A packing plant needs a four-axis palletizing robot arm that takes cartons off a conveyor and stacks them. Cartons measure up to 400 by 300 mm, and carton and gripper together weigh up to 8 kg. They must stay level all the way and be turned about the vertical. The plant runs two shifts indoors, in cardboard dust.

Its own fitters do the repairs. Any motor must come out with the links of the arm still joined, and a fitter must be able to restore the zero positions without measuring instruments. If power fails, the loaded arm must stay where it is.

The arm is bolted to a concrete floor, and its cabinet stands apart. The gripper needs eight conductors and air through a 6 mm tube. Demand is 400 a year. The maker is a general machine builder. It will make no permanent moulds or dies for this product, and its boring heads are too small for the largest fits.

| Need | Target or limit |
|---|---|
| Load at the tool face | 8 kg; 160 N downward with shocks |
| Reach from the base's turning axis | 1413 mm |
| Tool face height, 1100 mm out | 100 to 1000 mm |
| Turning range | base ±140°, tool ±150° |
| Turning speed | base 190°/s, tool 350°/s |
| Tilt of the loaded tool | 0.5° at most |
| Repeatability | ±0.1 mm |
| Mass | 170 kg at most |
| Footprint, without mating plugs | 450 × 550 mm |
| Tool face | ISO 9409-1-50-4-M6 |
| Cabinet supply | 220 V, 3180 W |
| Protection of electrical parts | IP40 |

## Design

**Keeping a carton level with four motors**

The tool has to move out, up and round, and turn. That is four motions, and the tool's tilt must stay fixed. A fifth drive at the wrist could hold the tilt, but it adds a motor, reducer, brake, encoder and leads for the plant to maintain. I use two parallelograms instead. A rear rod ties a triangular elbow plate to the turret, and a top rod ties the wrist to that plate.

This also helps the drives. In the arm's plane the wrist only translates, so its load acts on shoulder and elbow as if it hung at the wrist pivot. The rods carry the moment of the 87 mm offset to the tool axis.

The elbow motor could sit on the turret and work through a crank and a third rod. Placed at the elbow, motor and reducer weigh 7.9 kg and cost the shoulder 7.9 × 9.81 × 0.556 = 43 N m. I accept that to save the crank, the rod and their bearings.

**Reach and stacking height**

The shoulder stands 170 mm forward of the waist axis and 415 mm up. Upper arm and forearm are both 600 mm. The shoulder leans 68.2° forward and 23° back, and the elbow turns from −70° to +65°. The forearm itself works between 85° below level and 30° above, or 15° above with a load.

At full lean the elbow's limit leaves the forearm 3.2° below level. Reach is 170 + 600 sin 68.2° + 600 cos 3.2° + 87 = 1413.2 mm; a lean of 68° would fall 0.5 mm short of the target. At 1100 mm out, the tool face goes from about 35 to 1145 mm above the floor, or to 1034 with a load.

**Cables through a turning waist**

With the motor on the waist axis, the cables would have to wrap round the outside through 320°. I take a hollow cycloidal reducer and stand the motor beside the axis. A pinion of 31 teeth drives a centre gear of 78, module 2, so the total ratio is 32.54 × 78 / 31 = 81.9.

A fixed tube of 38 mm bore carries the cables up. Over its top a sheet cover turns with the turret, and clamps a rubber grommet round the bundle. Two power and two encoder cables serve waist and shoulder. One 13 mm trunk climbs the upper arm in an 18 mm conduit to a junction box over the elbow, and takes the gripper's eight cores and air tube with it. The conduit's lower bow is 378 mm long, of which full lean takes 330.

**What each axis needs and gets**

*Shoulder.* At full reach I estimate 317 N m of gravity torque with 8 kg. A 4.8 N m motor through 81 to 1 gives 4.8 × 81 × 0.85 = 330 N m rated and 990 at peak. This is the tightest place in the arm: full load may pass through the outer workspace, but not dwell there. With 160 N at the tool the torque is about 411 N m, right at the reducer's rating of 412.

*Elbow.* Payload and a 5 kg wrist ask (8 + 5) × 9.81 × 0.6 = 77 N m, and the forearm adds about 27. The reducer allows 167 rated and 412 at peak.

*Waist.* I take 50 kg m² for the stretched arm. Reaching 190°/s in 0.3 s needs 50 × 3.3 / 0.3 = 550 N m, against a peak of 940.

*Tool.* An 8 kg carton of 400 × 300 mm has 0.17 kg m². Reaching 350°/s in 0.1 s takes about 10 N m. The strain-wave unit, with its own crossed-roller bearing, gives 29.

Every motor has a spring-applied brake. The shoulder's holds 15 × 81 = 1215 N m.

**Angles of the linkage**

The rear link is 200 mm long and points to 158°. That leaves it 45° from its dead point at full backward lean and 44° at full forward lean.

The top link is 160 mm at 43°. With the forearm 30° up, the rod's lever is only 160 sin 13° = 36 mm, and the rod pulls 119 mm beside the forearm's middle. A link at 62° would even out the two ends but raise the wrist's lug from 109 to about 141 mm above the pivot. I keep 43° and make the wall under the lug 22 mm thick.

The rods are 25 mm square tube with 3 mm walls and milled eyes. Each eye is bored to the rod's length after welding, since equal lengths keep the tool level. Each holds two 6902 bearings. The wrist hangs on two taper roller bearings, preloaded by shims.

**Stops for the drives' peak torque**

Polyurethane buffers catch the waist 2° past its range, and the shoulder and the lowered elbow about 3° past theirs. Two more on the wrist catch the forearm at 88° below level. At 31° above, the top rod lands on a rubber pad.

The lowered forearm stop puts 412 / (0.200 sin 136°) = 3.0 kN into the rear rod at full lean. Of this, 2.75 kN acts across the rod bracket, 221 mm above its foot: 608 N m. Bolt friction alone does not hold that, so two 10 mm dowels share it. Without friction, at 24 mm apart, each would bear 25 kN or 320 MPa: too much to trust to soft ISO 2338 pins, so hardened ones must replace them.

**Castings without permanent moulds**

Sand casting suits 400 a year and needs only patterns and cores. Pedestal and turret are cast iron, where mass sits low and stiffness counts. Upper arm, forearm and wrist are A356. At the same walls, an iron upper arm would add some 17 kg, or 17 × 9.81 × 0.28 = 47 N m, and the shoulder has 13 to spare. The upper arm is hollow, with walls of 9 to 10 mm, and 104 mm wide at its waist. The shoulder's 990 N m there gives about 20 MPa. The elbow plate is ductile iron.

The turret's three largest seats are jig-ground, as the boring heads cannot reach them. The forearm's 124 mm seat is beyond them too, and must be bored at a shop with a larger head. Large seats that centre no input gear are milled in a circle, with 0.06 mm more play. Pins, caps and flange are turned; covers and junction box are laser-cut sheet. Drives, bearings, seals, buffers, plugs and glands are bought.

**Building it up and taking it apart**

The waist reducer and centre gear go into the turret, which is lowered onto the pedestal and bolted from inside the bell. Shoulder drive, upper arm, forearm and wrist follow. The linkage goes on one member at a time, and the plate's front pin closes it. Junction box, harness and connector plate come last, and putty seals the leads in the tube's grommet. Two M12 threads take lifting eyes.

The waist motor lifts off with its adapter and pinion. Shoulder and elbow motors draw out sideways with their input gears, while a sling holds the arm. The tool motor lifts out once gripper and end cap are off and its screw is undone through the tool flange. Pins set the zeros of waist, shoulder and elbow; the tool's is set by two flush faces. Two battery cells with a diode each keep the encoders' turn counts, so one can be changed while the other holds.

**Verdict on every target**

- Load: 8 kg not shown yet, with no real margin for dwelling at full reach. The estimated 317 N m is only 4% under the motor's 330, and must be worked out from the parts' masses and the real cycle. 160 N there is above the shoulder motor's continuous rating, so it is for short shocks only.
- Reach: met, 1413.2 mm, with the shoulder 2.8° short of its buffer.
- Stacking height: met, 35 to 1034 mm with the loaded forearm at most 15° up.
- Turning range: met, ±160° and ±180°.
- Speed: met, 219.8 and 412.5°/s.
- Tilt: to be tested. With 8 kg I estimate 0.05° with the forearm level and 0.4° at 30° up. A 160 N shock up there would about double that and pass the limit for a moment. So the controller holds the loaded forearm to 15° up: the rod's lever grows to 160 sin 28° = 75 mm, and the shock's tilt falls with the lever's square, to 0.8 × (36 / 75)² = 0.2°.
- Repeatability: to be tested. Waist gear backlash takes 0.08 / 78 / 32.54 × 1413 = 0.045 mm. The reducer's lost motion, typically up to 1 arc minute, is another 0.41 mm, so every place must be approached from one side.
- Mass: met, 150 kg.
- Footprint: met, 384 × 464 mm.
- Tool face: met, four M6 on 50 mm, with 63 mm spigot and 31.5 mm bore.
- Gripper services: missed. Eight cores and air end at the rear of the junction box, and the plant would have to run its own leads from there to the gripper. A path for both along the forearm and past the wrist has still to be worked out, with slack tested over the forearm's full swing and the tool's full turn.
- Supply: 220 V met; power to be tested. The motors' ratings add up to 3950 W, so the real cycle must average below 3180.
- IP40: to be tested on pedestal, motors, plugs and junction box. Left open, the cable tube would have a gap of (38 - 25) / 2 = 6.5 mm round its bundle, where a 1 mm wire must not pass. The grommet closes that ring, and putty the gaps between the leads.
- Holding on power failure: met by the brakes' ratings, 1215 N m against 317 at the shoulder and 4 × 121 = 484 against 104 at the elbow.
- Motor change and zeros: met.
- Two shifts in dust: not shown. Reducer and bearing life must be calculated for the plant's cycle, and the seals tested in cardboard dust.
- Floor: eight M12 anchors, whose pull has yet to be calculated.

Other points stay open. The stops are sized for peak torque, not for a crash at full speed. A hard landing of the top rod puts about 5.1 kN on bearings rated at 4.5, so they must be checked afterwards. Before release the eyes need stronger bearings, or the elbow a lower torque near this stop. To keep the loaded arm from such a crash, the motors have safety-rated encoders, and the cabinet has safety-rated limits on position and speed that halt it short of every stop. These limits must be tested, and may slow the arm near the ends of its range. The round dowels at shoulder and elbow have little room for scatter, and I expect roughly one joint in ten to need fitting. Slots like the pedestal's must replace the upper arm's round holes, with the dowels pressed into the carriers.

The model below doesn't have the gripper's lines along the forearm yet. They, the open points above and the test of the safety limits hold up release; the loaded forearm's limit of 15° is set at start-up.

design.py (build123d, millimetres) builds the pieces and their assembly, and ends with product, the parts list, where each made piece names the folder of its shop programs. Its other words: bodies: what moves as one, the first standing still; joins: how the copies of a body hold; joints: a tree, each at 0 in the pose drawn; stops: copies that meet at the end of a range; loops: pins that close a linkage; couples: gears, screws, belts and cables; cables: drawn only; order: each copy with the way it comes from, and how far; show: about six seconds of the product at work; stands: false if it is held, hung or bolted down; mounted: what a wall, door or bench holds; yearly: how many are made in a year; spec: the ratings, loads, sizes and flows of such a product; drives: what moves each axis; tools: tool points with their payload; unit: two parts of one bought reducer or screw; tolerances: datums, sizes and fits that matter, by piece. Part 1 of 4:

FILE: design.py
"""Four-axis palletizing arm, 8 kg at 1413 mm. Two parallelograms keep the wrist level."""
import math
from collections import namedtuple
from functools import cache

from build123d import *

UP, DOWN, FRONT, REAR, FAR, NEAR = (0, 0, 1), (0, 0, -1), (1, 0, 0), (-1, 0, 0), (0, 1, 0), (0, -1, 0)
SIDE = Plane.XZ  # sketches in x and z; its normal points to the near side
LOW, HIGH = (Align.CENTER, Align.CENTER, Align.MIN), (Align.CENTER, Align.CENTER, Align.MAX)


def polar(radius, angle):
    return radius * math.cos(math.radians(angle)), radius * math.sin(math.radians(angle))


def circle_of(count, diameter, start=0):
    return [polar(diameter / 2, start + k * 360 / count) for k in range(count)]


def corners_of(dx, dy):
    return [(dx, dy), (-dx, dy), (-dx, -dy), (dx, -dy)]


# ---------------------------------------------------------------- axes and links
SHOULDER_X, SHOULDER_Z = 170, 415
ARM = 600  # upper arm, forearm and both rods, pivot to pivot
TOOL_X, TOOL_Z = 87, -75  # tool face from the wrist pivot
REAR_LINK, TOP_LINK = polar(200, 158), polar(160, 43)  # short sides of the parallelograms
ROD_Y = -119  # middle plane of both rods
WAIST_RANGE, SHOULDER_RANGE, ELBOW_RANGE = (-160, 160), (-68.2, 23), (-70, 65)
SHOULDER_STOPS = (-71, 26)  # it meets the turret's buffers
FOREARM_RANGE = (-85, 30)
WAIST_OVERRUN, OVERRUN = 2, 3  # degrees past the range at which the buffers are met; the second for elbow and lowered forearm
FOREARM_STOPS = (FOREARM_RANGE[0] - OVERRUN, FOREARM_RANGE[1] + 1)  # it meets the wrist's buffers; the top rod lands on its pad
ZERO_PIN = 6  # a pin through two reamed holes sets the zero of the waist, and of the shoulder
DRAFT, STOCK, LEAD = 2, 3, 0.5  # castings' draft and machining stock; lead-in of seats
SLOPE = math.tan(math.radians(DRAFT))
PLAY = 0.02  # of pilots, taken off the shaft
GRIP, SLIP = 0.01, 0.01  # of pressed bearing rings, as k5 and M6; of journals whose rings are clamped or stand still to the load, as g6
CUP_GRIP = 0.03  # of taper bearings' cups in aluminium, as P7
CIRCLED_PLAY = 0.06  # more play in large seats that centre no input gear: these are circled, not bored
CAP_GRIP = 0.3  # of the rubber end caps
PITCH = {3: 0.5, 4: 0.7, 5: 0.8, 6: 1, 8: 1.25, 10: 1.5, 12: 1.75, 14: 2}
CLEAR = {3: 3.4, 4: 4.5, 5: 5.5, 6: 6.6, 8: 9, 10: 11, 14: 15.5}
TAP_DRILL = {3: 2.5, 4: 3.3, 5: 4.2, 6: 5, 8: 6.8, 10: 8.5, 12: 10.2, 14: 12}
DRILL_POINT = 140

# ---------------------------------------------------------------- bought drives
Servo = namedtuple("Servo", "frame flange body pilot pilot_h circle bolt shaft length shoulder key key_l tap stator brake total cap")
BIG_SERVO = Servo(130, 12, 124, 110, 5, 145, 8, 22, 55, 8, 6, 32, 6, 112, 145, 180, 88)  # waist and shoulder
ELBOW_SERVO = Servo(80, 8, 80, 70, 3, 90, 6, 19, 35, 5, 6, 20, 6, 68, 98, 122, 66)
WRIST_SERVO = Servo(60, 7, 60, 50, 3, 70, 5, 14, 30, 4, 5, 16, 5, 62, 92, 118, 56)
Reducer = namedtuple("Reducer", "flange thick nose nose_h spigot spigot_h circle bolt output face back pattern output_bolt dowel seal hub bore")
SHOULDER_RV = Reducer(190, 24, 150, 33, 160, 25, 175, 8, 135, 39, 37, [(s * x, z) for s in (1, -1) for x, z in ((40, 28), (44, 0), (40, -28))], 14, (0, 44), 50, 35, 26)
ELBOW_RV = Reducer(145, 20, 116, 26, 124, 22, 135, 6, 105, 30, 35, [(s * x, z) for s in (1, -1) for x, z in ((31, 19), (35, 0), (31, -19))], 10, (0, 37), 24, 30, 20)
CASE_BOLTS = 16
WAIST_RING, WAIST_SPIGOT, WAIST_PILOT, WAIST_PILOT_H = 222, 182, 90, 4
WAIST_CASE_BOLTS = circle_of(8, 208, 10)
WAIST_DOWEL_ANGLE = 20
WAIST_CARRIER_BOLTS, WAIST_DOWEL = circle_of(9, 140), polar(70, WAIST_DOWEL_ANGLE)
WAIST_GAP = 13  # under the ring, for the bolts' heads
GREASE_WAY = 8  # of the passages that lead old grease out of the reducers
WAIST_GREASE_WAYS, ELBOW_PORT, PORT_RING = circle_of(3, 78, 108), (0, -37), 14  # through the carriers; the O-ring round the elbow's
WAVE_FLANGE, WAVE_FLANGE_H, WAVE_BODY, WAVE_SPIGOT, WAVE_OUTPUT, WAVE_FACE = 79, 10, 63, 48, 52, 33.5
WAVE_BOLTS, WAVE_OUTPUT_BOLTS = circle_of(6, 71), circle_of(8, 42, 22.5)
WAVE_DOWEL = (0, 21)
FLANGE_DOWEL_HOLE, FLANGE_DOWEL_IN = 2.98, 6  # the dowel, 3 h8, is pressed so deep into the tool flange, and slides into the reducer's 3 H7
Bearing = namedtuple("Bearing", "bore outside width")
ROD_BEARING, PIVOT_BEARING, GEAR_BEARING = Bearing(15, 28, 7), Bearing(20, 42, 12), Bearing(60, 78, 10)  # 6902, 6004, 6812
HUB_BEARING = Bearing(25, 47, 12)  # 6005: it floats on the elbow plate's shaft, close to the plane of the rods
Taper = namedtuple("Taper", "bore outside width cup throat angle")
WRIST_BEARING = Taper(20, 42, 15, 12, 32.8, 14)  # 32004: two, back to back
Buffer = namedtuple("Buffer", "d high stud")
BIG_BUFFER, SMALL_BUFFER, BUFFER_THREAD = Buffer(25, 15, 12), Buffer(20, 10, 10), 6  # the shoulder's; those of waist, elbow and wrist

# ---------------------------------------------------------------- pedestal
PEDESTAL_H, PEDESTAL_DECK, PEDESTAL_WALL = 152, 126, 10
BELL_TOP, BELL_WAIST, BELL_FOOT = 113, (122, 85), 157  # radii; the waist with its height
FOOT_TOP, FOOT_PARTING, FOOT_PAD = 22, 20, 6
LUG_TIP, LUG_HALF, LUG_ROUND, FOOT_SIDE = 232, 45, 16, 161
ANCHOR_OUT, ANCHOR_HALF, ANCHOR_D = 210, 26, 14  # M12 anchors
BAY_REAR, BAY_HALF, BAY_TOP, BAY_WALL = -240, 91, 136, 12  # the connector bay
POST_X, POST_HALF, POST_TOP = (-190, -114), 61, 202
STEP_SPAN, STEP_TOP = (131, 174), 224  # the wedge that stops the waist: from and to, along its flanks
WAIST_ZERO = (-122, 14)
DOWEL_SLOT, DOWEL_SLOT_H = (10, 8.06), 9  # it points at the axis: the pilot centres the waist reducer, and its dowel only clocks it
FLANK_BAND = 0.02  # each way, on that slot's flanks
DRAIN_AT, DRAIN_L = (WAIST_GREASE_WAYS[0][0], 110, 138.5), 78  # the waist's grease leaves under its reducer, on the far side
EARTH_BOSS = (-40, 0, 120)  # under the deck
PLATE_Z, PLATE_T = 79, 5
PLATE_SCREWS = [(y, z) for y in (-82, 0, 82) for z in (-50, 50)]
FLOOR_COVER_SCREWS = circle_of(4, 326, 45)
LABEL_AT, LABEL_SIZE, LABEL_T = (-178, -88, 85), (86, 66), 1
LABEL_SCREWS = corners_of(38, 28)
TUBE_D, TUBE_SEAT, TUBE_BORE, TUBE_TOP = 48, 45, 38, 291  # it ends 2 under the grommet, which turns with the turret

# ---------------------------------------------------------------- turret, from its face on the waist reducer
TURRET_Z = 208
TURRET_FLANGE, TURRET_FLANGE_H, DRUM_R, DECK = 130, 23, 104, 85
NOSE_OUT, NOSE_HALF, NOSE_H, NOSE_BUFFER = 156, 18, 21, (145, 7)  # meets the pedestal's wedge; it carries a buffer on each side, at this x and z
GEAR_MODULE, GEAR_TEETH, PINION_TEETH, BACKLASH = 2, 78, 31, 0.04  # the backlash comes off each wheel: 0.045 at full reach
MOTOR_ANGLE = 108
WAIST_MOTOR = polar(GEAR_MODULE * (GEAR_TEETH + PINION_TEETH) / 2, MOTOR_ANGLE)
GEAR_Z, GEAR_FACE, GEAR_ROOM, GEAR_BEARING_Z, PINION_ROOM = 41, 16, 62, 60, 27
GEAR_FLOAT = 0.5  # the gear's bearing slides in its seat, with this much room above it
ADAPTER_T, ADAPTER_SPIGOT = 13, 80
HUB_R, HUB_Z = 104, SHOULDER_Z - TURRET_Z
SHOULDER_SEAM, SHOULDER_MOTOR_Y = -57, 45
WEB = [(58, 10), (112, 10), (112, 22), (239, 137), (170, 207), (72, 180), (72, 120), (58, 80)]
WEB_POCKET = [(117, 54, 4), (170, 96, 3), (117, 96, 4)]
STRIKER_ANGLE, STRIKER_AT = 8, 121  # the upper arm's horn: half its width in degrees, and its radius
STOP_LUGS = [(way * STRIKER_ANGLE - end, way) for end, way in zip(SHOULDER_STOPS, (1, -1))]  # the buffers' faces, in degrees forward of upright
STOP_LUG = [(92, 0), (134, 0, 3), (134, 20, 8), (82, 45)]  # outward, and back from the buffer's seat
STOP_LUG_Y, STOP_LUG_H = -26, 30
SHOULDER_ZERO_Y = -35  # the pin drops through the horn into the top of the hub
LIFT_EYES, LIFT_THREAD = [(SHOULDER_X - 40, -4, HUB_Z + 107), (-101, -22, DECK)], 12  # for eye bolts, astride the centre of mass
SHOULDER_DATUM, ELBOW_DATUM = 46, 41  # bored with the motor's pilot; the reducer's seat is centred on it
BRACKET_Y, BRACKET_T, BRACKET_DROP = -133, 25, 221
BRACKET_SCREWS, BRACKET_DOWELS = corners_of(14, 12), [(0, 12), (0, -12)]
BRACKET_DOWEL_D, BRACKET_DOWEL_L = 10, 20  # they hold the bracket when the forearm is driven against a stop
PAD_AT = (SHOULDER_X + REAR_LINK[0], HUB_Z + REAR_LINK[1] - BRACKET_DROP)
HOLDER_AT, HOLDER_SCREWS = (23, -40), [(-40, -20), (10, -20)]  # the conduit bracket
TUBE_COVER_SCREWS = corners_of(36, 28)  # round the cable tube's seal
WAIST_NIPPLE, TURRET_TOOLING = (-62, 10), [polar(120, 40), polar(120, 163)]

# ---------------------------------------------------------------- upper arm, from the shoulder axis
# along, half width, outer face, inner face, chamfer
ARM_ROWS = [(0, 105, -150, -62, 9), (25, 102, -150, -62, 9), (50, 93, -150, -63, 9), (85, 77, -150, -68, 11), (130, 67, -150, -82, 13), (190, 62, -151, -96, 14),
            (290, 56, -154, -106, 14), (390, 52, -156, -108, 14), (450, 55, -152, -102, 13), (510, 65, -141, -80, 11), (555, 76, -131, -56, 9), (580, 81, -125, -50, 8), (ARM, 83, -120, -50, 8)]
HEAD_FALL = 0.28  # the outer face runs on falling, past the elbow axis
ARM_PARTING, ARM_WALL, ARM_ROOM = -115, 9, (116, 508)
ARM_WINDOWS, ARM_PLUG = [(225, -103), (330, -109), (430, -108)], 40  # core holes on the inner side, shut by end caps
SHOULDER_RECESS, SHOULDER_FLOOR, SHOULDER_SKIRT = 164, -114, 194
ELBOW_SEAM, ELBOW_RECESS, ELBOW_FLOOR, ELBOW_SKIRT = -44, 128, -88, 149
CONDUIT_D, CONDUIT_BOSSES = 18, [(140, -155), (440, -160)]
BOSS_R, BOSS_STOCK = 13, 2
STRIKER_Y, STRIKER_DEEP = STOP_LUG_Y + 1, 13  # the end of the horn that meets the turret's buffers; half its radial depth
STRIKER = [(x * (STRIKER_AT - z) * math.tan(math.radians(STRIKER_ANGLE)), z, 3) for x, z in corners_of(1, STRIKER_DEEP)]
HORN_MEETS, HORN_TILT, HORN_Y = (110, -48), 26, 5  # the elbow's horn: where its buffer meets the forearm's underside, how it points, and its end
HORN, HORN_BUFFER_Y = (26, 28), -8
GREASE_WELL = -102  # floor of the well behind the shoulder's plug
STUB_SCREWS, STUB_PILOT = circle_of(4, 40, 45), 20
ZERO_R, ZERO_HOLE = 93, 8  # a pin through two lugs sets the elbow's zero

# ---------------------------------------------------------------- forearm, from the elbow axis
FORE_HUB_R, ELBOW_MOTOR_Y, FORE_WALL = 84, 42, 7
FORE_TOP, FORE_FALL = 81, 5  # its top at the elbow, and how it falls in degrees
FORE_ROWS = [(24, -73, 38), (60, -60, 38), (110, -48, 38), (170, -41, 37), (260, -36, 36), (ARM - 4, -25, 33)]  # along, underside, half width
FORE_ROOM, FORE_WINDOWS, FORE_PLUG = (104, 556), [(150, 14, 36.5), (315, 11, 34.5), (480, 7, 33)], 30  # core holes on the far side: x, z, y
TIP_R, TIP_HALF = 30, 36
TIP_BORE, TIP_SEAT = 36, 23  # between the wrist's bearings; the depth of their seats
RIDGE = Plane.XY.rotated((0, FORE_FALL, 0)).shift_origin((0, 0, 0)).move(Pos(0, 0, FORE_TOP))
PAD_H, PAD_STOCK = 3, 2.5
BOX_FEET = [(x, y) for x in (48, 100) for y in (-15, 15)]
CLIPS, CLIP_Y = [195, 295, 395, 495], 6
STOP_AT, STOP_SCREWS, STOP_FOOT = (365, -39), [(-13, 14), (13, 14)], (-20, 20, -15, 23)  # the foot in x and z

# ---------------------------------------------------------------- wrist, from its pivot
EAR_R, EAR_IN, EAR_OUT = 30, 38, 72
WRIST_FRONT, WRIST_HALF, WRIST_FLOOR, WRIST_RIM, WRIST_WALL = 141, 65, -15, 20, 13
LUG_WALL, TIE_X = 22, 54.5  # the near wall, which carries the rod's lug; the front of the rib that ties the ears
TIE_TOP, TIE_HALF = 58, 26  # the rib rises behind the motor to stop the forearm: its height and half width there
TIE_CHEEK = (-31, 72)  # it turns forward into the near wall, from this y to this x
TIE_BUFFER = (12, 49)  # to each side, and up the rib's back
WAVE_Z = -25
LUG_R, LUG_Y = 22, (-70, -50)
TRUNNION_SCREWS, SHIM_T = circle_of(4, 47), 0.5  # shims of 0.3 to 0.7 give the wrist's bearings a light preload
FINGER_X, FINGER_Z, FINGER_W = TOOL_X + 49, WRIST_FLOOR + 2, 12  # finger and pointer lie in slots of this width

# ---------------------------------------------------------------- levelling linkage
EYE_R, ROD, ROD_WALL, EYE_NECK, EYE_LIP = 23, 25, 3, 32, 3.5
PIN_SHANK, PIN_FLANGE, PIN_CIRCLE, CAP_CIRCLE, CAP_T = 18, 44, 34, 37, 5
PLATE_OUT, PLATE_HUB_IN, PLATE_MID, PLATE_HUB_R = -172, -112, -153, 33
PLATE_RIBS = [((0, 0), (-95, 22), REAR_LINK), ((0, 0), (70, 42), TOP_LINK), (REAR_LINK, (-30, 108), TOP_LINK)]  # from, through, to
RIB = (18, 22)
ELBOW_CAP_SCREWS = circle_of(4, 56, 45)
STUB_D, STUB_SHOULDER = 25, -153
HUB_BORE, HUB_SEAT = 37, 20  # between the plate's bearings; the depth of the inner one's seat


# ================================================================ modelling helpers
def on(origin, out, x_dir=None):
    """A plane at origin whose z points along out."""
    return Plane(origin, x_dir=x_dir or (FAR if abs(Vector(out).X) > 0.99 else (Vector(FRONT) - Vector(out) * Vector(out).X).normalized()), z_dir=out)


def stretches(points, closed=True):
    """Lines and arcs (start, middle or None, end) through points; a third number rounds that corner, or chamfers it if negative."""
    knots = []
    for k, point in enumerate(points):
        here, size = Vector(*point[:2]), point[2] if len(point) > 2 else 0
        if not size or not closed and k in (0, len(points) - 1):
            knots.append((here, None, here))
            continue
        back, ahead = ((Vector(*points[(k + step) % len(points)][:2]) - here).normalized() for step in (-1, 1))
        half = math.radians(back.get_angle(ahead)) / 2
        leg = size / math.tan(half) if size > 0 else -size
        crown = here + (back + ahead).normalized() * (size / math.sin(half) - size) if size > 0 else None
        knots.append((here + back * leg, crown, here + ahead * leg))
    found = [part for k, knot in enumerate(knots) for part in (knot, (knot[2], None, knots[(k + 1) % len(knots)][0]))]
    return [part for part in (found if closed else found[:-1]) if (part[0] - part[2]).length > 1e-6]


def outline(points, plane=Plane.XY):
    return plane * Face(Wire([Edge.make_three_point_arc(a, m, b) if m else Edge.make_line(a, b) for a, m, b in stretches(points)]))


def oblong(x0, x1, y0, y1, radius=0):
    return [(x0, y0, radius), (x1, y0, radius), (x1, y1, radius), (x0, y1, radius)]


def spin(profile, plane=Plane.XY, mode=Mode.ADD):
    """Revolves a profile of (radius, height) about the plane's z."""
    return revolve(plane * outline(profile, Plane.XZ), Axis(plane.origin, plane.z_dir), mode=mode)


def raise_from(points, plane, height, draft=0, mode=Mode.ADD):
    """Extrudes an outline along the plane's z, or against it if height is negative."""
    return extrude(outline(points, plane), abs(height), dir=plane.z_dir * math.copysign(1, height), taper=draft, mode=mode)


def rounded_block(points, plane, height, edge, draft=DRAFT):
    """A drafted block with the edges of its free face rounded."""
    block = raise_from(points, plane, height, draft, Mode.PRIVATE).solid()
    return block.fillet(edge, block.faces().sort_by(Axis(plane.origin, plane.z_dir * height))[-1].edges())


def boss(plane, radius, height, edge=2, mode=Mode.ADD):
    """A drafted boss that has this radius at its top."""
    return spin([(0, 0), (radius + SLOPE * height, 0), (radius, height, edge), (0, height)], plane, mode)


def barrel(plane, radius, below, above, edge=0):
    """A hub that is drafted both ways from the parting plane."""
    return spin([(0, -below), (radius - SLOPE * below, -below, edge), (radius, 0), (radius - SLOPE * above, above, edge), (0, above)], plane)


def blend(builder, radius, where=lambda point: True):
    """Fillets the seam that the last body made with the rest."""
    fillet([edge for edge in builder.edges(Select.NEW) if where(edge @ 0.5)], radius)


def row_at(rows, along):
    """The row at a place between the given ones, on curves that never overshoot."""
    rates = [[(v - u) / (b[0] - a[0]) for u, v in zip(a, b)] for a, b in zip(rows, rows[1:])]
    slopes = [rates[0], *([2 * p * q / (p + q) if p * q > 0 else 0 for p, q in zip(a, b)] for a, b in zip(rates, rates[1:])), rates[-1]]
    k = min(max(sum(row[0] <= along for row in rows) - 1, 0), len(rows) - 2)
    step = rows[k + 1][0] - rows[k][0]
    t = (along - rows[k][0]) / step
    return [(1 + 2 * t) * (1 - t) ** 2 * a + t * (1 - t) ** 2 * step * p + t * t * (3 - 2 * t) * b + t * t * (t - 1) * step * q for a, b, p, q in zip(rows[k], rows[k + 1], slopes[k], slopes[k + 1])]


def stations(first, last, count):
    return [first + (last - first) * k / (count - 1) for k in range(count)]


# A machined feature. at: its mouth; out: the way the tool comes from; size: a diameter, or the sides of a pad; rise: metal cleared above the mouth.
Cut = namedtuple("Cut", "kind at out size depth rise through extra", defaults=(0, False, 0))


def faced(at, out, size, rise=2 * STOCK, corner=0):
    return Cut("face", at, out, size, 0, rise, False, corner)


def pocket(at, out, d, depth, rise=0, floor_round=0):
    return Cut("pocket", at, out, d, depth, rise, False, floor_round)


def seat(at, out, d, depth, lead=LEAD, through=False):
    return Cut("seat", at, out, d, depth, 0, through, lead)


def drilled(at, out, d, depth, through=True):
    return Cut("drill", at, out, d, depth, 0, through)


def reamed(at, out, d, depth, through=False):
    return Cut("ream", at, out, d, depth, 0, through)


def tapped(at, out, d, depth, through=False, pitch=None):
    return Cut("tap", at, out, d, depth, 0, through, pitch or PITCH[d])


def core_drill(cut):
    """Diameter and depth of the drilling under a tap or a reamer."""
    if cut.kind == "tap":
        return TAP_DRILL[cut.size] if cut.extra == PITCH.get(cut.size) else cut.size - cut.extra, cut.depth + 2 * cut.extra
    return round(cut.size - 0.2, 1), cut.depth + 1


def cutter(cut):
    """The metal that a feature takes away."""
    place = on(cut.at, cut.out)
    if isinstance(cut.size, tuple):
        return Solid.extrude(outline(oblong(-cut.size[0] / 2, cut.size[0] / 2, -cut.size[1] / 2, cut.size[1] / 2, cut.extra), place), place.z_dir * cut.rise)
    r, cone = cut.size / 2, 1 / math.tan(math.radians(DRILL_POINT / 2))
    if cut.kind == "face":
        side = [(r, cut.rise), (r, 0), (0, 0)]
    elif cut.kind == "pocket":
        side = [(r, cut.rise), (r, -cut.depth, cut.extra), (0, -cut.depth)]
    elif cut.kind == "seat":
        side = [(r + cut.extra, 0)] * (cut.extra > 0) + [(r, -cut.extra), (r, -cut.depth), (0, -cut.depth)]
    elif cut.through:
        side = [(r, 0), (r, -cut.depth), (0, -cut.depth)]
    elif cut.kind == "drill":
        side = [(r, 0), (r, -cut.depth), (0, -cut.depth - r * cone)]
    else:
        d, deep = core_drill(cut)
        side = [(r, 0), (r, -cut.depth), (d / 2, -cut.depth), (d / 2, -deep), (0, -deep - d / 2 * cone)]
    return Solid.revolve(place * outline([(0, side[0][1]), *side], Plane.XZ), 360, Axis(place.origin, place.z_dir))


def machine(cuts):
    """Takes the features off the part in hand: faces first, then pockets and seats, then holes."""
    for kinds in (("face",), ("pocket",), ("seat",), ("drill", "ream", "tap")):
        if tools := [cutter(cut) for cut in cuts if cut.kind in kinds]:
            add(tools, mode=Mode.SUBTRACT)


def buffer_hole(place, buffer):
    return tapped(tuple(place.position), tuple(Plane(place).z_dir), BUFFER_THREAD, buffer.stud + 2)


def threads_of(cuts):
    return [{"male": False, "d": c.size, "pitch": c.extra, "from": list(c.at), "to": list(Vector(c.at) - Vector(c.out) * c.depth)} for c in cuts if c.kind == "tap"]


def servo_bolts(servo):
    return circle_of(4, servo.circle, 45)


def case_bolts(reducer):
    return circle_of(CASE_BOLTS, reducer.circle, 180 / CASE_BOLTS)


# ================================================================ pedestal: grey iron
def lug_point(quarter, out, across):
    return tuple(Vector(out, across).rotate(Axis.Z, 45 + 90 * quarter))[:2]


def step_outline():
    """Its flanks lie flat on the turret's buffers when these arrive."""
    flank = [tuple(Vector(along, NOSE_HALF + SMALL_BUFFER.high).rotate(Axis.Z, WAIST_RANGE[1] + WAIST_OVERRUN))[:2] for along in STEP_SPAN]
    return [(x, y, 3) for x, y in flank] + [(x, -y, 3) for x, y in flank[::-1]]


@cache
def pedestal_skin():
    with BuildSketch(Plane.XY.offset(FOOT_TOP)) as foot:
        with BuildLine():
            for k in range(4):
                Line(lug_point(k, LUG_TIP, -LUG_HALF), lug_point(k, LUG_TIP, LUG_HALF))
                ThreePointArc(lug_point(k, LUG_TIP, LUG_HALF), polar(FOOT_SIDE, 90 + 90 * k), lug_point(k + 1, LUG_TIP, -LUG_HALF))
        make_face()
        fillet(foot.vertices(), LUG_ROUND)
    with BuildPart() as pedestal:
        extrude(foot.sketch, FOOT_TOP - FOOT_PAD, dir=DOWN, taper=DRAFT)
        fillet(pedestal.faces().sort_by(Axis.Z)[-1].edges(), 2)
        with BuildSketch(Plane.XZ):
            with BuildLine():
                ThreePointArc((BELL_FOOT, FOOT_TOP), BELL_WAIST, (BELL_TOP, PEDESTAL_H - 4))
                Polyline((BELL_TOP, PEDESTAL_H - 4), (BELL_TOP - 5, PEDESTAL_H + STOCK), (0, PEDESTAL_H + STOCK), (0, FOOT_TOP), (BELL_FOOT, FOOT_TOP))
            make_face()
        revolve(axis=Axis.Z)
        for k in range(4):  # a pad under each lug
            pad = [(*lug_point(k, out, side * half), 10) for out, side, half in ((LUG_TIP - 2, -1, LUG_HALF - 5), (LUG_TIP - 2, 1, LUG_HALF - 5), (180, 1, 56), (180, -1, 56))]
            raise_from(pad, Plane.XY.offset(FOOT_PAD), -FOOT_PAD - STOCK, DRAFT)
        add(rounded_block(oblong(BAY_REAR - 2 * STOCK, -40, -BAY_HALF, BAY_HALF, 7), Plane.XY.offset(FOOT_PARTING), BAY_TOP - FOOT_PARTING, 3, DRAFT / 2))
        add(rounded_block(oblong(*POST_X, -POST_HALF, POST_HALF, 7), Plane.XY.offset(BAY_TOP - 1), POST_TOP - BAY_TOP + 1, 3, DRAFT / 2))
        blend(pedestal, 4)
        add(rounded_block(step_outline(), Plane.XY.offset(POST_TOP - 1), STEP_TOP - POST_TOP + 1, 2, DRAFT / 2))
        blend(pedestal, 2)
        raise_from(oblong(POST_X[1] - 10, -100, -40, 40, 4), Plane.XY.offset(BAY_TOP - 1), PEDESTAL_H - BAY_TOP - 3, DRAFT)  # web from the post to the bell
    return pedestal.part


@cache
def pedestal_room():
    """Inside of bell, bay and post"""
    with BuildPart() as room:
        with BuildSketch(Plane.XZ):
            with BuildLine():
                mouth, deck = (BELL_FOOT - PEDESTAL_WALL - 2, FOOT_TOP - 2), (BELL_TOP - PEDESTAL_WALL + 1, PEDESTAL_DECK - 9)
                ThreePointArc(mouth, (BELL_WAIST[0] - PEDESTAL_WALL, BELL_WAIST[1] - 2), deck)
                Polyline(deck, (deck[0] - 7, PEDESTAL_DECK - 2), (18, PEDESTAL_DECK - 2), (17, PEDESTAL_H + 30), (0, PEDESTAL_H + 30), (0, -30), (mouth[0] - 1, -30), mouth)
            make_face()
        revolve(axis=Axis.Z)
        half = BAY_HALF - BAY_WALL - 3
        raise_from(oblong(-half, half, FOOT_TOP + BAY_WALL + 1, BAY_TOP - BAY_WALL - 1, 5), Plane.YZ.offset(-60), BAY_REAR + 30)
        raise_from(oblong(POST_X[0] + PEDESTAL_WALL, POST_X[1] - PEDESTAL_WALL - 4, -POST_HALF + PEDESTAL_WALL, POST_HALF - PEDESTAL_WALL, 8), Plane.XY.offset(110), POST_TOP - PEDESTAL_WALL - 110, DRAFT / 2)
        boss(on((*EARTH_BOSS[:2], PEDESTAL_DECK), DOWN), 8, PEDESTAL_DECK - EARTH_BOSS[2] + 2, 1, Mode.SUBTRACT)
    return room.part


PEDESTAL_CUTS = [
    *[faced((*polar(205, 45 + 90 * k), 0), DOWN, 130, STOCK + 1) for k in range(4)],
    *[drilled((*lug_point(k, ANCHOR_OUT, side * ANCHOR_HALF), 0), DOWN, ANCHOR_D, FOOT_TOP + 1) for k in range(4) for side in (1, -1)],
    *[faced((*p, PEDESTAL_DECK), DOWN, 20, 4) for p in WAIST_CARRIER_BOLTS],
    *[tapped((*p, FOOT_PAD), DOWN, 5, 10) for p in FLOOR_COVER_SCREWS],
    faced(EARTH_BOSS, DOWN, 20, 4), tapped(EARTH_BOSS, DOWN, 5, 10),
    faced((0, 0, PEDESTAL_H), UP, 2 * BELL_TOP),
    seat((0, 0, PEDESTAL_H), UP, WAIST_PILOT, WAIST_PILOT_H + 1),
    seat((0, 0, PEDESTAL_H - WAIST_PILOT_H - 1), UP, TUBE_SEAT, 25, through=True),
    *[drilled((*p, PEDESTAL_H), UP, CLEAR[10], 29) for p in WAIST_CARRIER_BOLTS],
    reamed((*WAIST_ZERO, POST_TOP), UP, ZERO_PIN, 10),
    drilled((*WAIST_GREASE_WAYS[0], PEDESTAL_H - WAIST_PILOT_H - 1), UP, GREASE_WAY, 8, False),
    faced(DRAIN_AT, FAR, 16, 5), tapped(DRAIN_AT, FAR, 10, 11, pitch=1), drilled(DRAIN_AT, FAR, 9, DRAIN_L, False),
    faced((BAY_REAR, 0, PLATE_Z), REAR, (200, 130), 8),
    *[tapped((BAY_REAR, y, PLATE_Z + z), REAR, 5, 11) for y, z in PLATE_SCREWS],
    faced(LABEL_AT, NEAR, (LABEL_SIZE[0] + 3, LABEL_SIZE[1] + 3), 5, 5),
    *[tapped((LABEL_AT[0] + x, LABEL_AT[1], LABEL_AT[2] + z), NEAR, 3, 6.5) for x, z in LABEL_SCREWS]]


def dowel_slot():
    with BuildSketch(Plane.XY.offset(PEDESTAL_H)) as slot:
        with Locations(WAIST_DOWEL):
            SlotOverall(*DOWEL_SLOT, rotation=WAIST_DOWEL_ANGLE)
    return slot.sketch.face()


def make_pedestal():
    with BuildPart() as pedestal:
        add(pedestal_skin())
        add(pedestal_room(), mode=Mode.SUBTRACT)
        machine(PEDESTAL_CUTS)
        extrude(dowel_slot(), DOWEL_SLOT_H, dir=DOWN, mode=Mode.SUBTRACT)
        chamfer(pedestal.edges(Select.LAST).group_by(Axis.Z)[-1], LEAD)
    return pedestal.part


# ================================================================ turret: grey iron, parted at y = 0
HUB_FAR = on((SHOULDER_X, 0, HUB_Z), FAR)


def stop_lug_plane(angle, y):
    """On the shoulder axis, with x toward the lug."""
    return on((SHOULDER_X, y, HUB_Z), NEAR, (polar(1, angle)[1], 0, polar(1, angle)[0]))


def stop_lug_outline(way):
    return [(out, -way * (BIG_BUFFER.high + back), *rest) for out, back, *rest in STOP_LUG]


LUG_SEATS = [stop_lug_plane(angle, STOP_LUG_Y).location * on((STRIKER_AT - 1, -way * (BIG_BUFFER.high + SLOPE * STOP_LUG_H / 2), STOP_LUG_H / 2), (0, way, SLOPE)).location for angle, way in STOP_LUGS]
NOSE_SEATS = [on((NOSE_BUFFER[0], out[1] * NOSE_HALF, NOSE_BUFFER[1]), out).location for out in (NEAR, FAR)]


@cache
def turret_skin():
    x, y = WAIST_MOTOR
    with BuildPart() as turret:
        spin([(0, -2 * STOCK), (TURRET_FLANGE, -2 * STOCK), (TURRET_FLANGE, TURRET_FLANGE_H - 1, 3), (DRUM_R, TURRET_FLANGE_H + 2, 5), (DRUM_R - 1, DECK - 6, 9), (0, DECK - 1)])
        add([raise_from(oblong(TURRET_FLANGE - 10, NOSE_OUT, -2 * STOCK, NOSE_H, 3), SIDE, way * NOSE_HALF, DRAFT, Mode.PRIVATE) for way in (1, -1)])
        blend(turret, 3, lambda point: abs(point.Y) > NOSE_HALF - 1 and 0 < point.Z < NOSE_H - 4)
        raise_from([(-135, -2), (0, 0.2 - 2 * STOCK), (135, -2), (135, -9), (-135, -9)], Plane.YZ.offset(-135), 140 + NOSE_OUT, mode=Mode.SUBTRACT)  # the stock is drafted too
        # seat of the waist motor, over the pinion
        loft([outline(oblong(x - half, x + half, 16 + cut, DECK + 8 - cut, 6), SIDE.offset(-far)) for far, half, cut in ((0, 69, 0), (y + 55, 65.5, 5.5), (y + 66, 55, 6))], ruled=True)
        raise_from(oblong(-72, 48, 60, DECK + 6, 5), SIDE, 72, DRAFT)  # deck for the tube's seal and the conduit bracket
        raise_from(oblong(-72, 48, 60, DECK + 6, 5), SIDE, -40, DRAFT)
        raise_from(oblong(LIFT_EYES[1][0] - 17, -66, 15, DECK + 6, 5), SIDE, -2 * LIFT_EYES[1][1], DRAFT)
        raise_from(oblong(PAD_AT[0] - 25, PAD_AT[0] + 25, PAD_AT[1] - 23, PAD_AT[1] + 22, 4), SIDE.offset(70), -BRACKET_Y + STOCK - 70, DRAFT / 2)
        blend(turret, 4)
        # shoulder housing, its motor seat and the web under it
        near = -SHOULDER_SEAM + STOCK
        spin([(0, -near), (HUB_R - 0.5, -near), (HUB_R + 1.5, 0), (HUB_R + 1.3, 6, 8), (66, 36), (0, 36)], HUB_FAR)
        raise_from(oblong(-68, 68, -68, 68, 14), HUB_FAR, SHOULDER_MOTOR_Y + STOCK, DRAFT)
        blend(turret, 4)
        add([rounded_block([(*p, 6) for p in WEB], SIDE, depth, 4) for depth in (near - 2 * STOCK, -8)])
        blend(turret, 5)
        raise_from(WEB_POCKET, SIDE.offset(near - 2 * STOCK), -30, DRAFT, Mode.SUBTRACT)
        for angle, way in STOP_LUGS:
            raise_from(stop_lug_outline(way), stop_lug_plane(angle, STOP_LUG_Y), STOP_LUG_H, DRAFT)
            blend(turret, 2)
        eye_x, eye_y, eye_z = LIFT_EYES[0]
        for way in (1, -1):
            raise_from(oblong(eye_x - 18, eye_x + 18, HUB_Z + 60, eye_z + 2, 3), SIDE, way * 17 - eye_y, DRAFT)
    return turret.part


@cache
def waist_room():
    """Room for the waist's gears"""
    with BuildPart() as room:
        spin([(0, -35), (86, -35), (87, 0), (86, GEAR_ROOM, 5), (22, GEAR_ROOM), (21, DECK + 30), (0, DECK + 30)])
        spin([(0, PINION_ROOM), (40, PINION_ROOM, 5), (41, GEAR_ROOM + 2, 3), (0, GEAR_ROOM + 2)], on((*WAIST_MOTOR, 0), UP))
    return room.part


@cache
def shoulder_room():
    """Grease room behind the shoulder reducer"""
    with BuildPart() as room:
        spin([(0, -90), (76, -90), (77, 0, 10), (46, 22, 10), (20.5, 22), (19.5, 75), (0, 75)], HUB_FAR)
    return room.part


SHOULDER_NIPPLE = (SHOULDER_X + 30, -12, HUB_Z + 97)
TURRET_CUTS = [
    faced((0, 0, 0), DOWN, 2 * NOSE_OUT + 6, 8),
    seat((0, 0, 0), DOWN, WAIST_SPIGOT, 13, 1),
    pocket((0, 0, GEAR_ROOM), DOWN, 70, 10), reamed((*WAIST_ZERO, 0), DOWN, ZERO_PIN, TURRET_FLANGE_H + 1, True),
    seat((0, 0, GEAR_ROOM), DOWN, GEAR_BEARING.outside + PLAY, GEAR_BEARING_Z + GEAR_BEARING.width + GEAR_FLOAT - GEAR_ROOM, 1),
    *[tapped((*p, 0), DOWN, 8, 14.5) for p in WAIST_CASE_BOLTS], *[drilled((*p, 0), DOWN, 8, TURRET_FLANGE_H + 2) for p in TURRET_TOOLING],
    faced((-36, 32, DECK), UP, (172, 286), 10),
    faced(LIFT_EYES[0], UP, 30, 4), *[tapped(p, UP, LIFT_THREAD, 22) for p in LIFT_EYES], reamed((SHOULDER_X, SHOULDER_ZERO_Y, HUB_Z + HUB_R + 0.5), UP, ZERO_PIN, 12),
    seat((0, 0, DECK), UP, 62, 8.5), pocket((0, 0, DECK - 8.5), UP, 52, 6),
    seat((*WAIST_MOTOR, DECK), UP, ADAPTER_SPIGOT, 27, through=True),
    *[tapped((WAIST_MOTOR[0] + x, WAIST_MOTOR[1] + y, DECK), UP, 8, 12.5) for x, y in servo_bolts(BIG_SERVO)],
    *[tapped((HOLDER_AT[0] + x, HOLDER_AT[1] + y, DECK), UP, 6, 11) for x, y in HOLDER_SCREWS],
    *[tapped((x, y, DECK), UP, 4, 9) for x, y in TUBE_COVER_SCREWS],
    tapped((*WAIST_NIPPLE, DECK), UP, 6, 9), drilled((*WAIST_NIPPLE, DECK), UP, 5, 25),
    faced(SHOULDER_NIPPLE, UP, 14, 7), tapped(SHOULDER_NIPPLE, UP, 6, 9), drilled(SHOULDER_NIPPLE, UP, 5, 30),
    faced((SHOULDER_X, SHOULDER_SEAM, HUB_Z), NEAR, 2 * HUB_R + 4),
    seat((SHOULDER_X, SHOULDER_SEAM, HUB_Z), NEAR, SHOULDER_RV.spigot, SHOULDER_RV.spigot_h + 1, 1),
    *[tapped((SHOULDER_X + x, SHOULDER_SEAM, HUB_Z + z), NEAR, 8, 19) for x, z in case_bolts(SHOULDER_RV)],
    faced((PAD_AT[0], BRACKET_Y, PAD_AT[1]), NEAR, (54, 50)),
    *[tapped((PAD_AT[0] + x, BRACKET_Y, PAD_AT[1] + z), NEAR, 8, 16) for x, z in BRACKET_SCREWS],
    *[reamed((PAD_AT[0] + x, BRACKET_Y, PAD_AT[1] + z), NEAR, BRACKET_DOWEL_D, BRACKET_DOWEL_L / 2 + 1) for x, z in BRACKET_DOWELS],
    faced((SHOULDER_X, SHOULDER_MOTOR_Y, HUB_Z), FAR, (140, 140)),
    seat((SHOULDER_X, SHOULDER_MOTOR_Y, HUB_Z), FAR, BIG_SERVO.pilot, 6),
    seat((SHOULDER_X, SHOULDER_MOTOR_Y - 6, HUB_Z), FAR, 52, 13), seat((SHOULDER_X, SHOULDER_MOTOR_Y - 19, HUB_Z), FAR, SHOULDER_DATUM, 5, 0, True),
    *[buffer_hole(place, SMALL_BUFFER) for place in NOSE_SEATS], *[buffer_hole(place, BIG_BUFFER) for place in LUG_SEATS],
    *[tapped((SHOULDER_X + x, SHOULDER_MOTOR_Y, HUB_Z + z), FAR, 8, 16) for x, z in servo_bolts(BIG_SERVO)]]


def make_turret():
    with BuildPart() as turret:
        add(turret_skin())
        add([waist_room(), shoulder_room()], mode=Mode.SUBTRACT)
        machine(TURRET_CUTS)
    return turret.part


# ================================================================ upper arm: A356, hollow
def arm_half(along, wall=0, rise=0):
    """Half of the section: flat outside, a chamfer, and a side that is drafted both ways from the parting."""
    _, half, outer, inner, chamfer_size = row_at(ARM_ROWS, along)
    if wall:
        return [(half - wall - 1, inner - wall - 1, 5), (half - wall - 1, outer + wall + 7, 5), (half - wall - 9, outer + wall, 5)]
    knee = outer + 0.85 * chamfer_size + rise * (half - chamfer_size / 2)
    crest = max(ARM_PARTING, knee + 5)
    return [(half - SLOPE * (inner - crest), inner, 4), (half, crest), (half - SLOPE * (crest - knee), knee, 7), (half - 1.15 * chamfer_size, outer + rise * (half - 1.15 * chamfer_size), 9)]


def arm_section(along, wall=0):
    half = arm_half(along, wall)
    return outline(half + [(-x, *rest) for x, *rest in half[::-1]], Plane.XY.offset(along))


def head_section(angle):
    """Through the round head, fanned about the elbow axis; the recess takes its middle."""
    rise = HEAD_FALL * math.sin(math.radians(angle))
    half, (x, z) = arm_half(ARM, rise=rise), polar(1, angle)
    return outline([(20, half[0][1]), *half, (20, ARM_ROWS[-1][2] + 20 * rise)], Plane((0, 0, ARM), x_dir=(x, 0, z), z_dir=(-z, 0, x)))


SHOULDER_SKIRT_Y, ELBOW_SKIRT_Y = SHOULDER_SEAM - SHOULDER_RV.face + 4, ELBOW_SEAM - ELBOW_RV.face + 3  # floors of the skirts


def horn_plane():
    """On the cast end of the elbow's horn, over its buffer's face, with x away from the forearm."""
    (x, z), (back_x, back_z) = tuple(Vector(HORN_MEETS).rotate(Axis.Z, ELBOW_RANGE[0] - OVERRUN))[:2], polar(-1, HORN_TILT)
    return on((x, HORN_Y + 2, ARM + z), NEAR, (back_x, 0, back_z))


HORN_SEAT = horn_plane().location * on((SMALL_BUFFER.high - SLOPE * (HORN_Y + 2 - HORN_BUFFER_Y), 0, HORN_Y + 2 - HORN_BUFFER_Y), (-1, 0, -SLOPE)).location
HORN_END = tuple(horn_plane().from_local_coords((SMALL_BUFFER.high + HORN[0] / 2, 0, 2)))


@cache
def upper_arm_skin():
    with BuildPart() as arm:
        loft([arm_section(along) for along in stations(0, ARM, 31)])
        half = arm_half(0)
        revolve(outline([(0, half[0][1]), *half, (0, half[-1][1])]), Axis.Y, 180)
        loft([head_section(angle) for angle in stations(0, 180, 19)])
        # skirts over the reducers, and their cast hollows
        boss(on((0, -100, 0), FAR), HUB_R - 2, 100 + SHOULDER_SEAM + 1, 0)
        boss(on((0, -92, ARM), FAR), 79.5, 92 + ELBOW_SEAM + 1, 0)
        for along, y in CONDUIT_BOSSES:
            boss(on((0, -140, along), NEAR), BOSS_R, -140 - y + BOSS_STOCK, 1)
            blend(arm, 2)
        raise_from(oblong(-15, 15, 0, 23, 4), on((0, -90, STRIKER_AT), FAR), 90 + SHOULDER_SEAM - 4, DRAFT)  # its web to the skirt
        raise_from(STRIKER, on((0, STRIKER_Y + 2, STRIKER_AT), FAR), -90 - STRIKER_Y - 2, -DRAFT)
        blend(arm, 2)
        raise_from(oblong(SMALL_BUFFER.high, SMALL_BUFFER.high + HORN[0], -HORN[1] / 2, HORN[1] / 2, 4), horn_plane(), HORN_Y + 106, -DRAFT)
        blend(arm, 4)
        raise_from(oblong(70, ZERO_R + 9, -11, 11, 6), on((0, -68, ARM), FAR), 20, DRAFT)
        for along, d, y, out, depth in ((0, SHOULDER_SKIRT, SHOULDER_SKIRT_Y + STOCK, FAR, 40), (ARM, ELBOW_SKIRT, ELBOW_SKIRT_Y + STOCK, FAR, 30), (0, SHOULDER_RECESS, SHOULDER_FLOOR - STOCK, NEAR, 40), (ARM, ELBOW_RECESS, ELBOW_FLOOR - STOCK, NEAR, 60)):
            spin([(0, 0), (d / 2 - STOCK - 1, 0, 4), (d / 2 - STOCK + 1, depth), (0, depth)], on((0, y, along), out), Mode.SUBTRACT)
        spin([(0, 0), (16, 0, 3), (17, 20), (0, 20)], on((0, GREASE_WELL, 0), FAR), Mode.SUBTRACT)
    return arm.part


@cache
def upper_arm_room():
    with BuildPart() as room:
        loft([arm_section(along, ARM_WALL) for along in stations(*ARM_ROOM, 15)])
        for along, y in ARM_WINDOWS:
            boss(on((0, -130, along), FAR), ARM_PLUG / 2 - 5, 70, 0)
    return room.part


def hub_cuts(along, reducer, seam, skirt, skirt_y, recess, floor):
    face = seam - reducer.face
    return [faced((0, seam - 1, along), FAR, skirt + 16, 4),
            pocket((0, seam - 1, along), FAR, skirt, seam - 1 - skirt_y),
            seat((0, skirt_y, along), FAR, reducer.output + CIRCLED_PLAY, skirt_y - face),
            reamed((reducer.dowel[0], face, along + reducer.dowel[1]), FAR, 8, 9),
            pocket((0, floor - 10, along), NEAR, recess, 10, 40, 3),
            *[drilled((x, floor, along + z), NEAR, CLEAR[reducer.output_bolt], face - floor) for x, z in reducer.pattern]]


HORN_HOLES = [reamed((0, SHOULDER_ZERO_Y, STRIKER_AT + STRIKER_DEEP + 1), UP, ZERO_PIN, 2 * STRIKER_DEEP + 2, True), buffer_hole(HORN_SEAT, SMALL_BUFFER)]

UPPER_ARM_CUTS = [
    *hub_cuts(0, SHOULDER_RV, SHOULDER_SEAM, SHOULDER_SKIRT, SHOULDER_SKIRT_Y, SHOULDER_RECESS, SHOULDER_FLOOR),
    *hub_cuts(ARM, ELBOW_RV, ELBOW_SEAM, ELBOW_SKIRT, ELBOW_SKIRT_Y, ELBOW_RECESS, ELBOW_FLOOR),
    faced((0, STRIKER_Y, STRIKER_AT), FAR, (46, 34), 4), faced(HORN_END, FAR, (44, 44), 4), *HORN_HOLES,
    drilled((ZERO_R, -48, ARM), FAR, ZERO_HOLE, 21), *[seat((0, y + 7, along), FAR, ARM_PLUG, 18, 0, True) for along, y in ARM_WINDOWS],
    tapped((0, SHOULDER_FLOOR, 0), NEAR, 10, GREASE_WELL - SHOULDER_FLOOR, True, 1),
    tapped((ELBOW_PORT[0], ELBOW_FLOOR, ARM + ELBOW_PORT[1]), NEAR, 10, 14, True, 1),
    seat((0, ELBOW_FLOOR, ARM), NEAR, STUB_PILOT, 14, through=True),
    *[tapped((x, ELBOW_FLOOR, ARM + z), NEAR, 5, 14, True) for x, z in STUB_SCREWS],
    *[cut for along, y in CONDUIT_BOSSES for cut in (faced((0, y, along), NEAR, 29, 4), tapped((0, y, along), NEAR, 5, 19, True))]]


def make_upper_arm():
    with BuildPart() as arm:
        add(upper_arm_skin())
        add(upper_arm_room(), mode=Mode.SUBTRACT)
        machine(UPPER_ARM_CUTS)
    return arm.part


# ================================================================ forearm: A356, hollow, parted at y = 0
def forearm_section(along, wall=0):
    """A box with chamfered corners."""
    _, low, half = row_at(FORE_ROWS, along)
    high = FORE_TOP - along * math.tan(math.radians(FORE_FALL))
    corner = 19 - along / 100 - 0.6 * wall
    low, high, half = low + 1.1 * wall, high - wall, half - wall
    fall = SLOPE * (half - corner)
    side = [(half - corner, low + fall, 5), (half, low + corner, 5), (half, high - 0.7 * corner, 5), (half - 0.7 * corner, high - fall, 5)]
    return outline([(0, low), *side, (0, high), *[(-y, *rest) for y, *rest in side[::-1]]], Plane.YZ.offset(along))


def ridge_point(x, y, z=PAD_H):
    return tuple(RIDGE.from_local_coords((x, y, z)))


@cache
def forearm_skin():
    with BuildPart() as forearm:
        loft([forearm_section(along) for along in stations(FORE_ROWS[0][0], FORE_ROWS[-1][0], 24)])
        spin([(0, ELBOW_SEAM - STOCK), (FORE_HUB_R - 1.5, ELBOW_SEAM - STOCK, 2), (FORE_HUB_R, 0), (FORE_HUB_R - 1, 24, 20), (FORE_HUB_R - 16, ELBOW_MOTOR_Y + STOCK), (0, ELBOW_MOTOR_Y + STOCK)], on((0, 0, 0), FAR))
        blend(forearm, 6)
        barrel(on((ARM, 0, 0), FAR), TIP_R + 1, TIP_HALF + 2, TIP_HALF + 2)
        for along, half in [(x, 22) for x, y in BOX_FEET if y > 0] + [(x, 18) for x in CLIPS]:  # pads for the box and the clips
            for way in (1, -1):
                raise_from(oblong(-9, 9, -6, PAD_H + PAD_STOCK, 2), on(ridge_point(along, 0, 0), NEAR, RIDGE.x_dir), way * half, DRAFT)
        raise_from(oblong(*(edge + math.copysign(2, edge) for edge in STOP_FOOT), 4), on((STOP_AT[0], -28, 0), NEAR), -28 - STOP_AT[1] + 2, DRAFT)
        boss(on((ZERO_R, -34, 0), NEAR), 10, 10)
    return forearm.part


@cache
def forearm_room():
    with BuildPart() as room:
        loft([forearm_section(along, FORE_WALL) for along in stations(*FORE_ROOM, 14)])
        for x, z, y in FORE_WINDOWS:
            boss(on((x, 0, z), FAR), FORE_PLUG / 2 - 4, 70, 0)
    return room.part


@cache
def elbow_room():
    """Grease room behind the elbow reducer"""
    with BuildPart() as room:
        spin([(0, -75), (58, -75), (59, 0), (58, 20, 6), (19, 20), (18, 70), (0, 70)], on((0, 0, 0), FAR))
    return room.part


ELBOW_NIPPLE = (-50, ELBOW_MOTOR_Y, 0)  # grease goes in beside the motor, and out in the upper arm's recess
RIDGE_UP = tuple(RIDGE.z_dir)
FOREARM_CUTS = [
    faced((0, ELBOW_SEAM, 0), NEAR, 2 * FORE_HUB_R + 4),
    seat((0, ELBOW_SEAM, 0), NEAR, ELBOW_RV.spigot, ELBOW_RV.spigot_h + 1, 1),
    *[tapped((x, ELBOW_SEAM, z), NEAR, 6, 17.5) for x, z in case_bolts(ELBOW_RV)],
    *[drilled((x, -44, 0), NEAR, ZERO_HOLE, 84) for x in (ZERO_R, STOP_AT[0])],  # the second drains the hollow
    faced((*STOP_AT, (STOP_FOOT[2] + STOP_FOOT[3]) / 2), NEAR, (48, 46), 4),
    *[tapped((STOP_AT[0] + x, STOP_AT[1], z), NEAR, 6, 14, True) for x, z in STOP_SCREWS],
    *[cut for out in (NEAR, FAR) for cut in (faced((ARM, out[1] * TIP_HALF, 0), out, 2 * TIP_R + 4, 4), seat((ARM, out[1] * TIP_HALF, 0), out, WRIST_BEARING.outside - CUP_GRIP, TIP_SEAT))],
    pocket((ARM, TIP_HALF - TIP_SEAT, 0), FAR, TIP_BORE, 2 * (TIP_HALF - TIP_SEAT) + 1),
    faced((0, ELBOW_MOTOR_Y, 0), FAR, 2 * FORE_HUB_R + 4),
    seat((0, ELBOW_MOTOR_Y, 0), FAR, ELBOW_SERVO.pilot, 4), seat((0, ELBOW_MOTOR_Y - 4, 0), FAR, 47, 12), seat((0, ELBOW_MOTOR_Y - 16, 0), FAR, ELBOW_DATUM, 6, 0, True),
    *[tapped((x, ELBOW_MOTOR_Y, z), FAR, 6, 14) for x, z in servo_bolts(ELBOW_SERVO)],
    *[seat((x, y + 2, z), FAR, FORE_PLUG, 11, 0, True) for x, z, y in FORE_WINDOWS],
    tapped(ELBOW_NIPPLE, FAR, 6, 9), drilled(ELBOW_NIPPLE, FAR, 5, 24),
    *[faced(ridge_point(x, 0), RIDGE_UP, (22, 50), 4) for x in [x for x, y in BOX_FEET if y > 0] + CLIPS],
    *[tapped(ridge_point(x, y), RIDGE_UP, 5, 10) for x, y in BOX_FEET[:2]],
    *[tapped(ridge_point(x, y), RIDGE_UP, 5, 13, True) for x, y in BOX_FEET[2:] + [(x, CLIP_Y) for x in CLIPS]]]


def make_forearm():
    with BuildPart() as forearm:
        add(forearm_skin())
        add([forearm_room(), elbow_room()], mode=Mode.SUBTRACT)
        machine(FOREARM_CUTS)
    return forearm.part


# ================================================================ wrist housing: A356, an open tray, parted at its floor
def lying_boss(centre, radius, y0, y1):
    """A boss along y, whose ends are drafted up and down from its axis."""
    (x, z), lean = centre, math.copysign(SLOPE * (radius + 1), y1 - y0)
    ends = [(y0, z), (y0 + lean, z + radius + 1), (y1 - lean, z + radius + 1), (y1, z), (y1 - lean, z - radius - 1), (y0 + lean, z - radius - 1)]
    return Solid.extrude(outline(ends, Plane.YZ.offset(x - radius - 1)), (2 * radius + 2, 0, 0)) & Solid.make_cylinder(radius, 200, on((x, -100, z), FAR))


# When the lowered forearm arrives, its top lies flat on two buffers in the back of the rib.
TIE_LEAN = FORE_FALL - FOREARM_STOPS[0] - 90
TIE_OUT = FORE_TOP * math.cos(math.radians(FORE_FALL)) - ARM * math.sin(math.radians(FORE_FALL)) + SMALL_BUFFER.high  # the rib's back, from the pivot
TIE_SEATS = [Rot(0, TIE_LEAN, 0) * on((TIE_OUT, way * TIE_BUFFER[0], TIE_BUFFER[1]), REAR).location for way in (-1, 1)]


@cache
def wrist_skin():
    x, z = TOP_LINK
    plan = [(0, -WRIST_HALF), (WRIST_FRONT, -WRIST_HALF, 22), (WRIST_FRONT, WRIST_HALF, 55), (0, WRIST_HALF)]
    crest = [(EAR_R, TIE_HALF), (EAR_R, 6 - TIE_HALF), (TIE_CHEEK[1] + 6, 2 - WRIST_HALF), (TIE_CHEEK[1] + 6, TIE_HALF)]
    inside = WRIST_HALF - WRIST_WALL
    with BuildPart() as wrist:
        raise_from(plan, Plane.XY, z + 10, DRAFT / 2)
        raise_from(plan, Plane.XY, WRIST_FLOOR, DRAFT)
        with BuildSketch(SIDE) as slope:  # the near wall sweeps up from the ear to the lug
            with BuildLine():
                ThreePointArc((14, 26), (64, 52), (x - 19, z + 2))
                Polyline((x - 19, z + 2), (WRIST_FRONT + 5, z + 2), (WRIST_FRONT + 5, z + 20), (-5, z + 20), (-5, 26), (14, 26))
            make_face()
        extrude(amount=WRIST_HALF + 5, both=True, mode=Mode.SUBTRACT)
        with BuildSketch(Plane.YZ):  # the front wall falls to the low far wall
            with BuildLine():
                ThreePointArc((-inside + 2, z + 5), (-30, 52), (22, WRIST_RIM))
                Polyline((22, WRIST_RIM), (WRIST_HALF + 5, WRIST_RIM), (WRIST_HALF + 5, z + 5), (-inside + 2, z + 5))
            make_face()
        extrude(amount=WRIST_FRONT + 5, both=True, mode=Mode.SUBTRACT)
        add(rounded_block(crest, Plane.XY.offset(2), TIE_TOP - 2, 3, DRAFT / 2))  # the raised middle of the rib between the ears
        blend(wrist, 8, lambda point: point.Y > TIE_HALF - 2)
        raise_from([(TIE_X, TIE_CHEEK[0], 12), (TIE_CHEEK[1], LUG_WALL - WRIST_HALF, 12), (WRIST_FRONT - 10, LUG_WALL - WRIST_HALF, 12), (WRIST_FRONT - 10, inside + 3, 45), (TIE_X, inside + 3, 6)],
                   Plane.XY.offset(2), z + 10, -DRAFT / 2, Mode.SUBTRACT)  # the motor's tray, in front of the rib
        for depth, draft in ((TIE_TOP + 1, TIE_LEAN), (-40, DRAFT)):  # the gap for the forearm
            raise_from(oblong(-20, TIE_OUT / math.cos(math.radians(TIE_LEAN)), -EAR_IN - 2, EAR_IN + 2, 8), Plane.XY, depth, -draft, Mode.SUBTRACT)
        for out in (NEAR, FAR):
            add(lying_boss((0, 0), EAR_R, out[1] * EAR_IN, out[1] * (EAR_OUT + STOCK)))
            loft([outline([(4, -EAR_R + 1 + rise), (52, WRIST_FLOOR + 1), (52, -2), (4, -2)], SIDE.offset(-out[1] * y)) for y, rise in ((EAR_IN + 7, 0), (WRIST_HALF - 4, 0))])
        boss(on((TOOL_X, 0, WRIST_FLOOR + 1), DOWN), 44, WRIST_FLOOR + 1 - WAVE_Z + 2)
        blend(wrist, 3)
        add(lying_boss(TOP_LINK, LUG_R, LUG_Y[1] + 2, LUG_Y[0] - STOCK))
        blend(wrist, 4, lambda point: point.Y < 3 - WRIST_HALF)
    return wrist.part


TIE_HOLES = [tapped(tuple(place.position), tuple(Plane(place).z_dir), BUFFER_THREAD, 14, True) for place in TIE_SEATS]
WRIST_MOTOR_HOLES = [tapped((TOOL_X + x, y, 0), UP, 5, 11) for x, y in servo_bolts(WRIST_SERVO)]
WRIST_CUTS = [
    faced((TOOL_X, 0, 0), UP, (63, 63), 3, 5.5),
    seat((TOOL_X, 0, 0), UP, WRIST_SERVO.pilot, 4),
    *WRIST_MOTOR_HOLES, *TIE_HOLES,
    faced((TOOL_X, 0, WAVE_Z), DOWN, 92, 4), seat((TOOL_X, 0, WAVE_Z), DOWN, WAVE_SPIGOT, 22, 1, True),
    *[tapped((TOOL_X + x, y, WAVE_Z), DOWN, 4, 12) for x, y in WAVE_BOLTS],
    faced((FINGER_X + 1.5, 0, FINGER_Z), DOWN, (12, FINGER_W), 10, 2), tapped((FINGER_X, 0, FINGER_Z), DOWN, 4, 9),
    *[cut for out in (NEAR, FAR) for cut in (faced((0, out[1] * EAR_OUT, 0), out, 2 * EAR_R + 4, 4), seat((0, out[1] * EAR_OUT, 0), out, STUB_D, EAR_OUT - EAR_IN + 1, through=True),
                                             *[tapped((x, out[1] * EAR_OUT, z), out, 4, 9) for x, z in TRUNNION_SCREWS])],
    faced((TOP_LINK[0], LUG_Y[0], TOP_LINK[1]), NEAR, 2 * LUG_R + 4, 4), seat((TOP_LINK[0], LUG_Y[0], TOP_LINK[1]), NEAR, 20, 10),
    drilled((TOP_LINK[0], LUG_Y[0], TOP_LINK[1]), NEAR, CLEAR[8], 23), faced((TOP_LINK[0], LUG_Y[1], TOP_LINK[1]), FAR, 26, 12)]


def make_wrist_housing():
    with BuildPart() as wrist:
        add(wrist_skin())
        machine(WRIST_CUTS)
    return wrist.part


# ================================================================ elbow plate: ductile iron, an open triangle
def plate_rib(points):
    deep, wide = RIB[0] / 2, RIB[1] / 2
    half = [(deep - 4, -wide, 3), (deep - 0.4, -wide + 4, 3), (deep, 0, 60), (deep - 0.4, wide - 4, 3), (deep - 4, wide, 3)]
    arc = Edge.make_three_point_arc(*[(x, PLATE_MID, z) for x, z in points])
    across = Plane(arc @ 0, x_dir=(arc % 0).cross(Vector(FAR)), z_dir=arc % 0)
    return Solid.sweep(outline(half + [(-x, *rest) for x, *rest in half[::-1]], across), arc)


@cache
def elbow_plate_skin():
    with BuildPart() as plate:
        barrel(on((0, PLATE_MID, 0), NEAR, DOWN), PLATE_HUB_R + 0.5, PLATE_HUB_IN - PLATE_MID + 2, PLATE_MID - PLATE_OUT + 2, 1.5)
        for x, z in (REAR_LINK, TOP_LINK):
            barrel(on((x, PLATE_MID, z), NEAR, UP), EYE_R + 0.5, BRACKET_Y - PLATE_MID - 0.5, PLATE_MID - PLATE_OUT + 2, 1.5)
        add(plate_rib(PLATE_RIBS[2]))
        add([plate_rib(points) for points in PLATE_RIBS[:2]])
        blend(plate, 4, lambda point: point.X > REAR_LINK[0] / 2)
    return plate.part
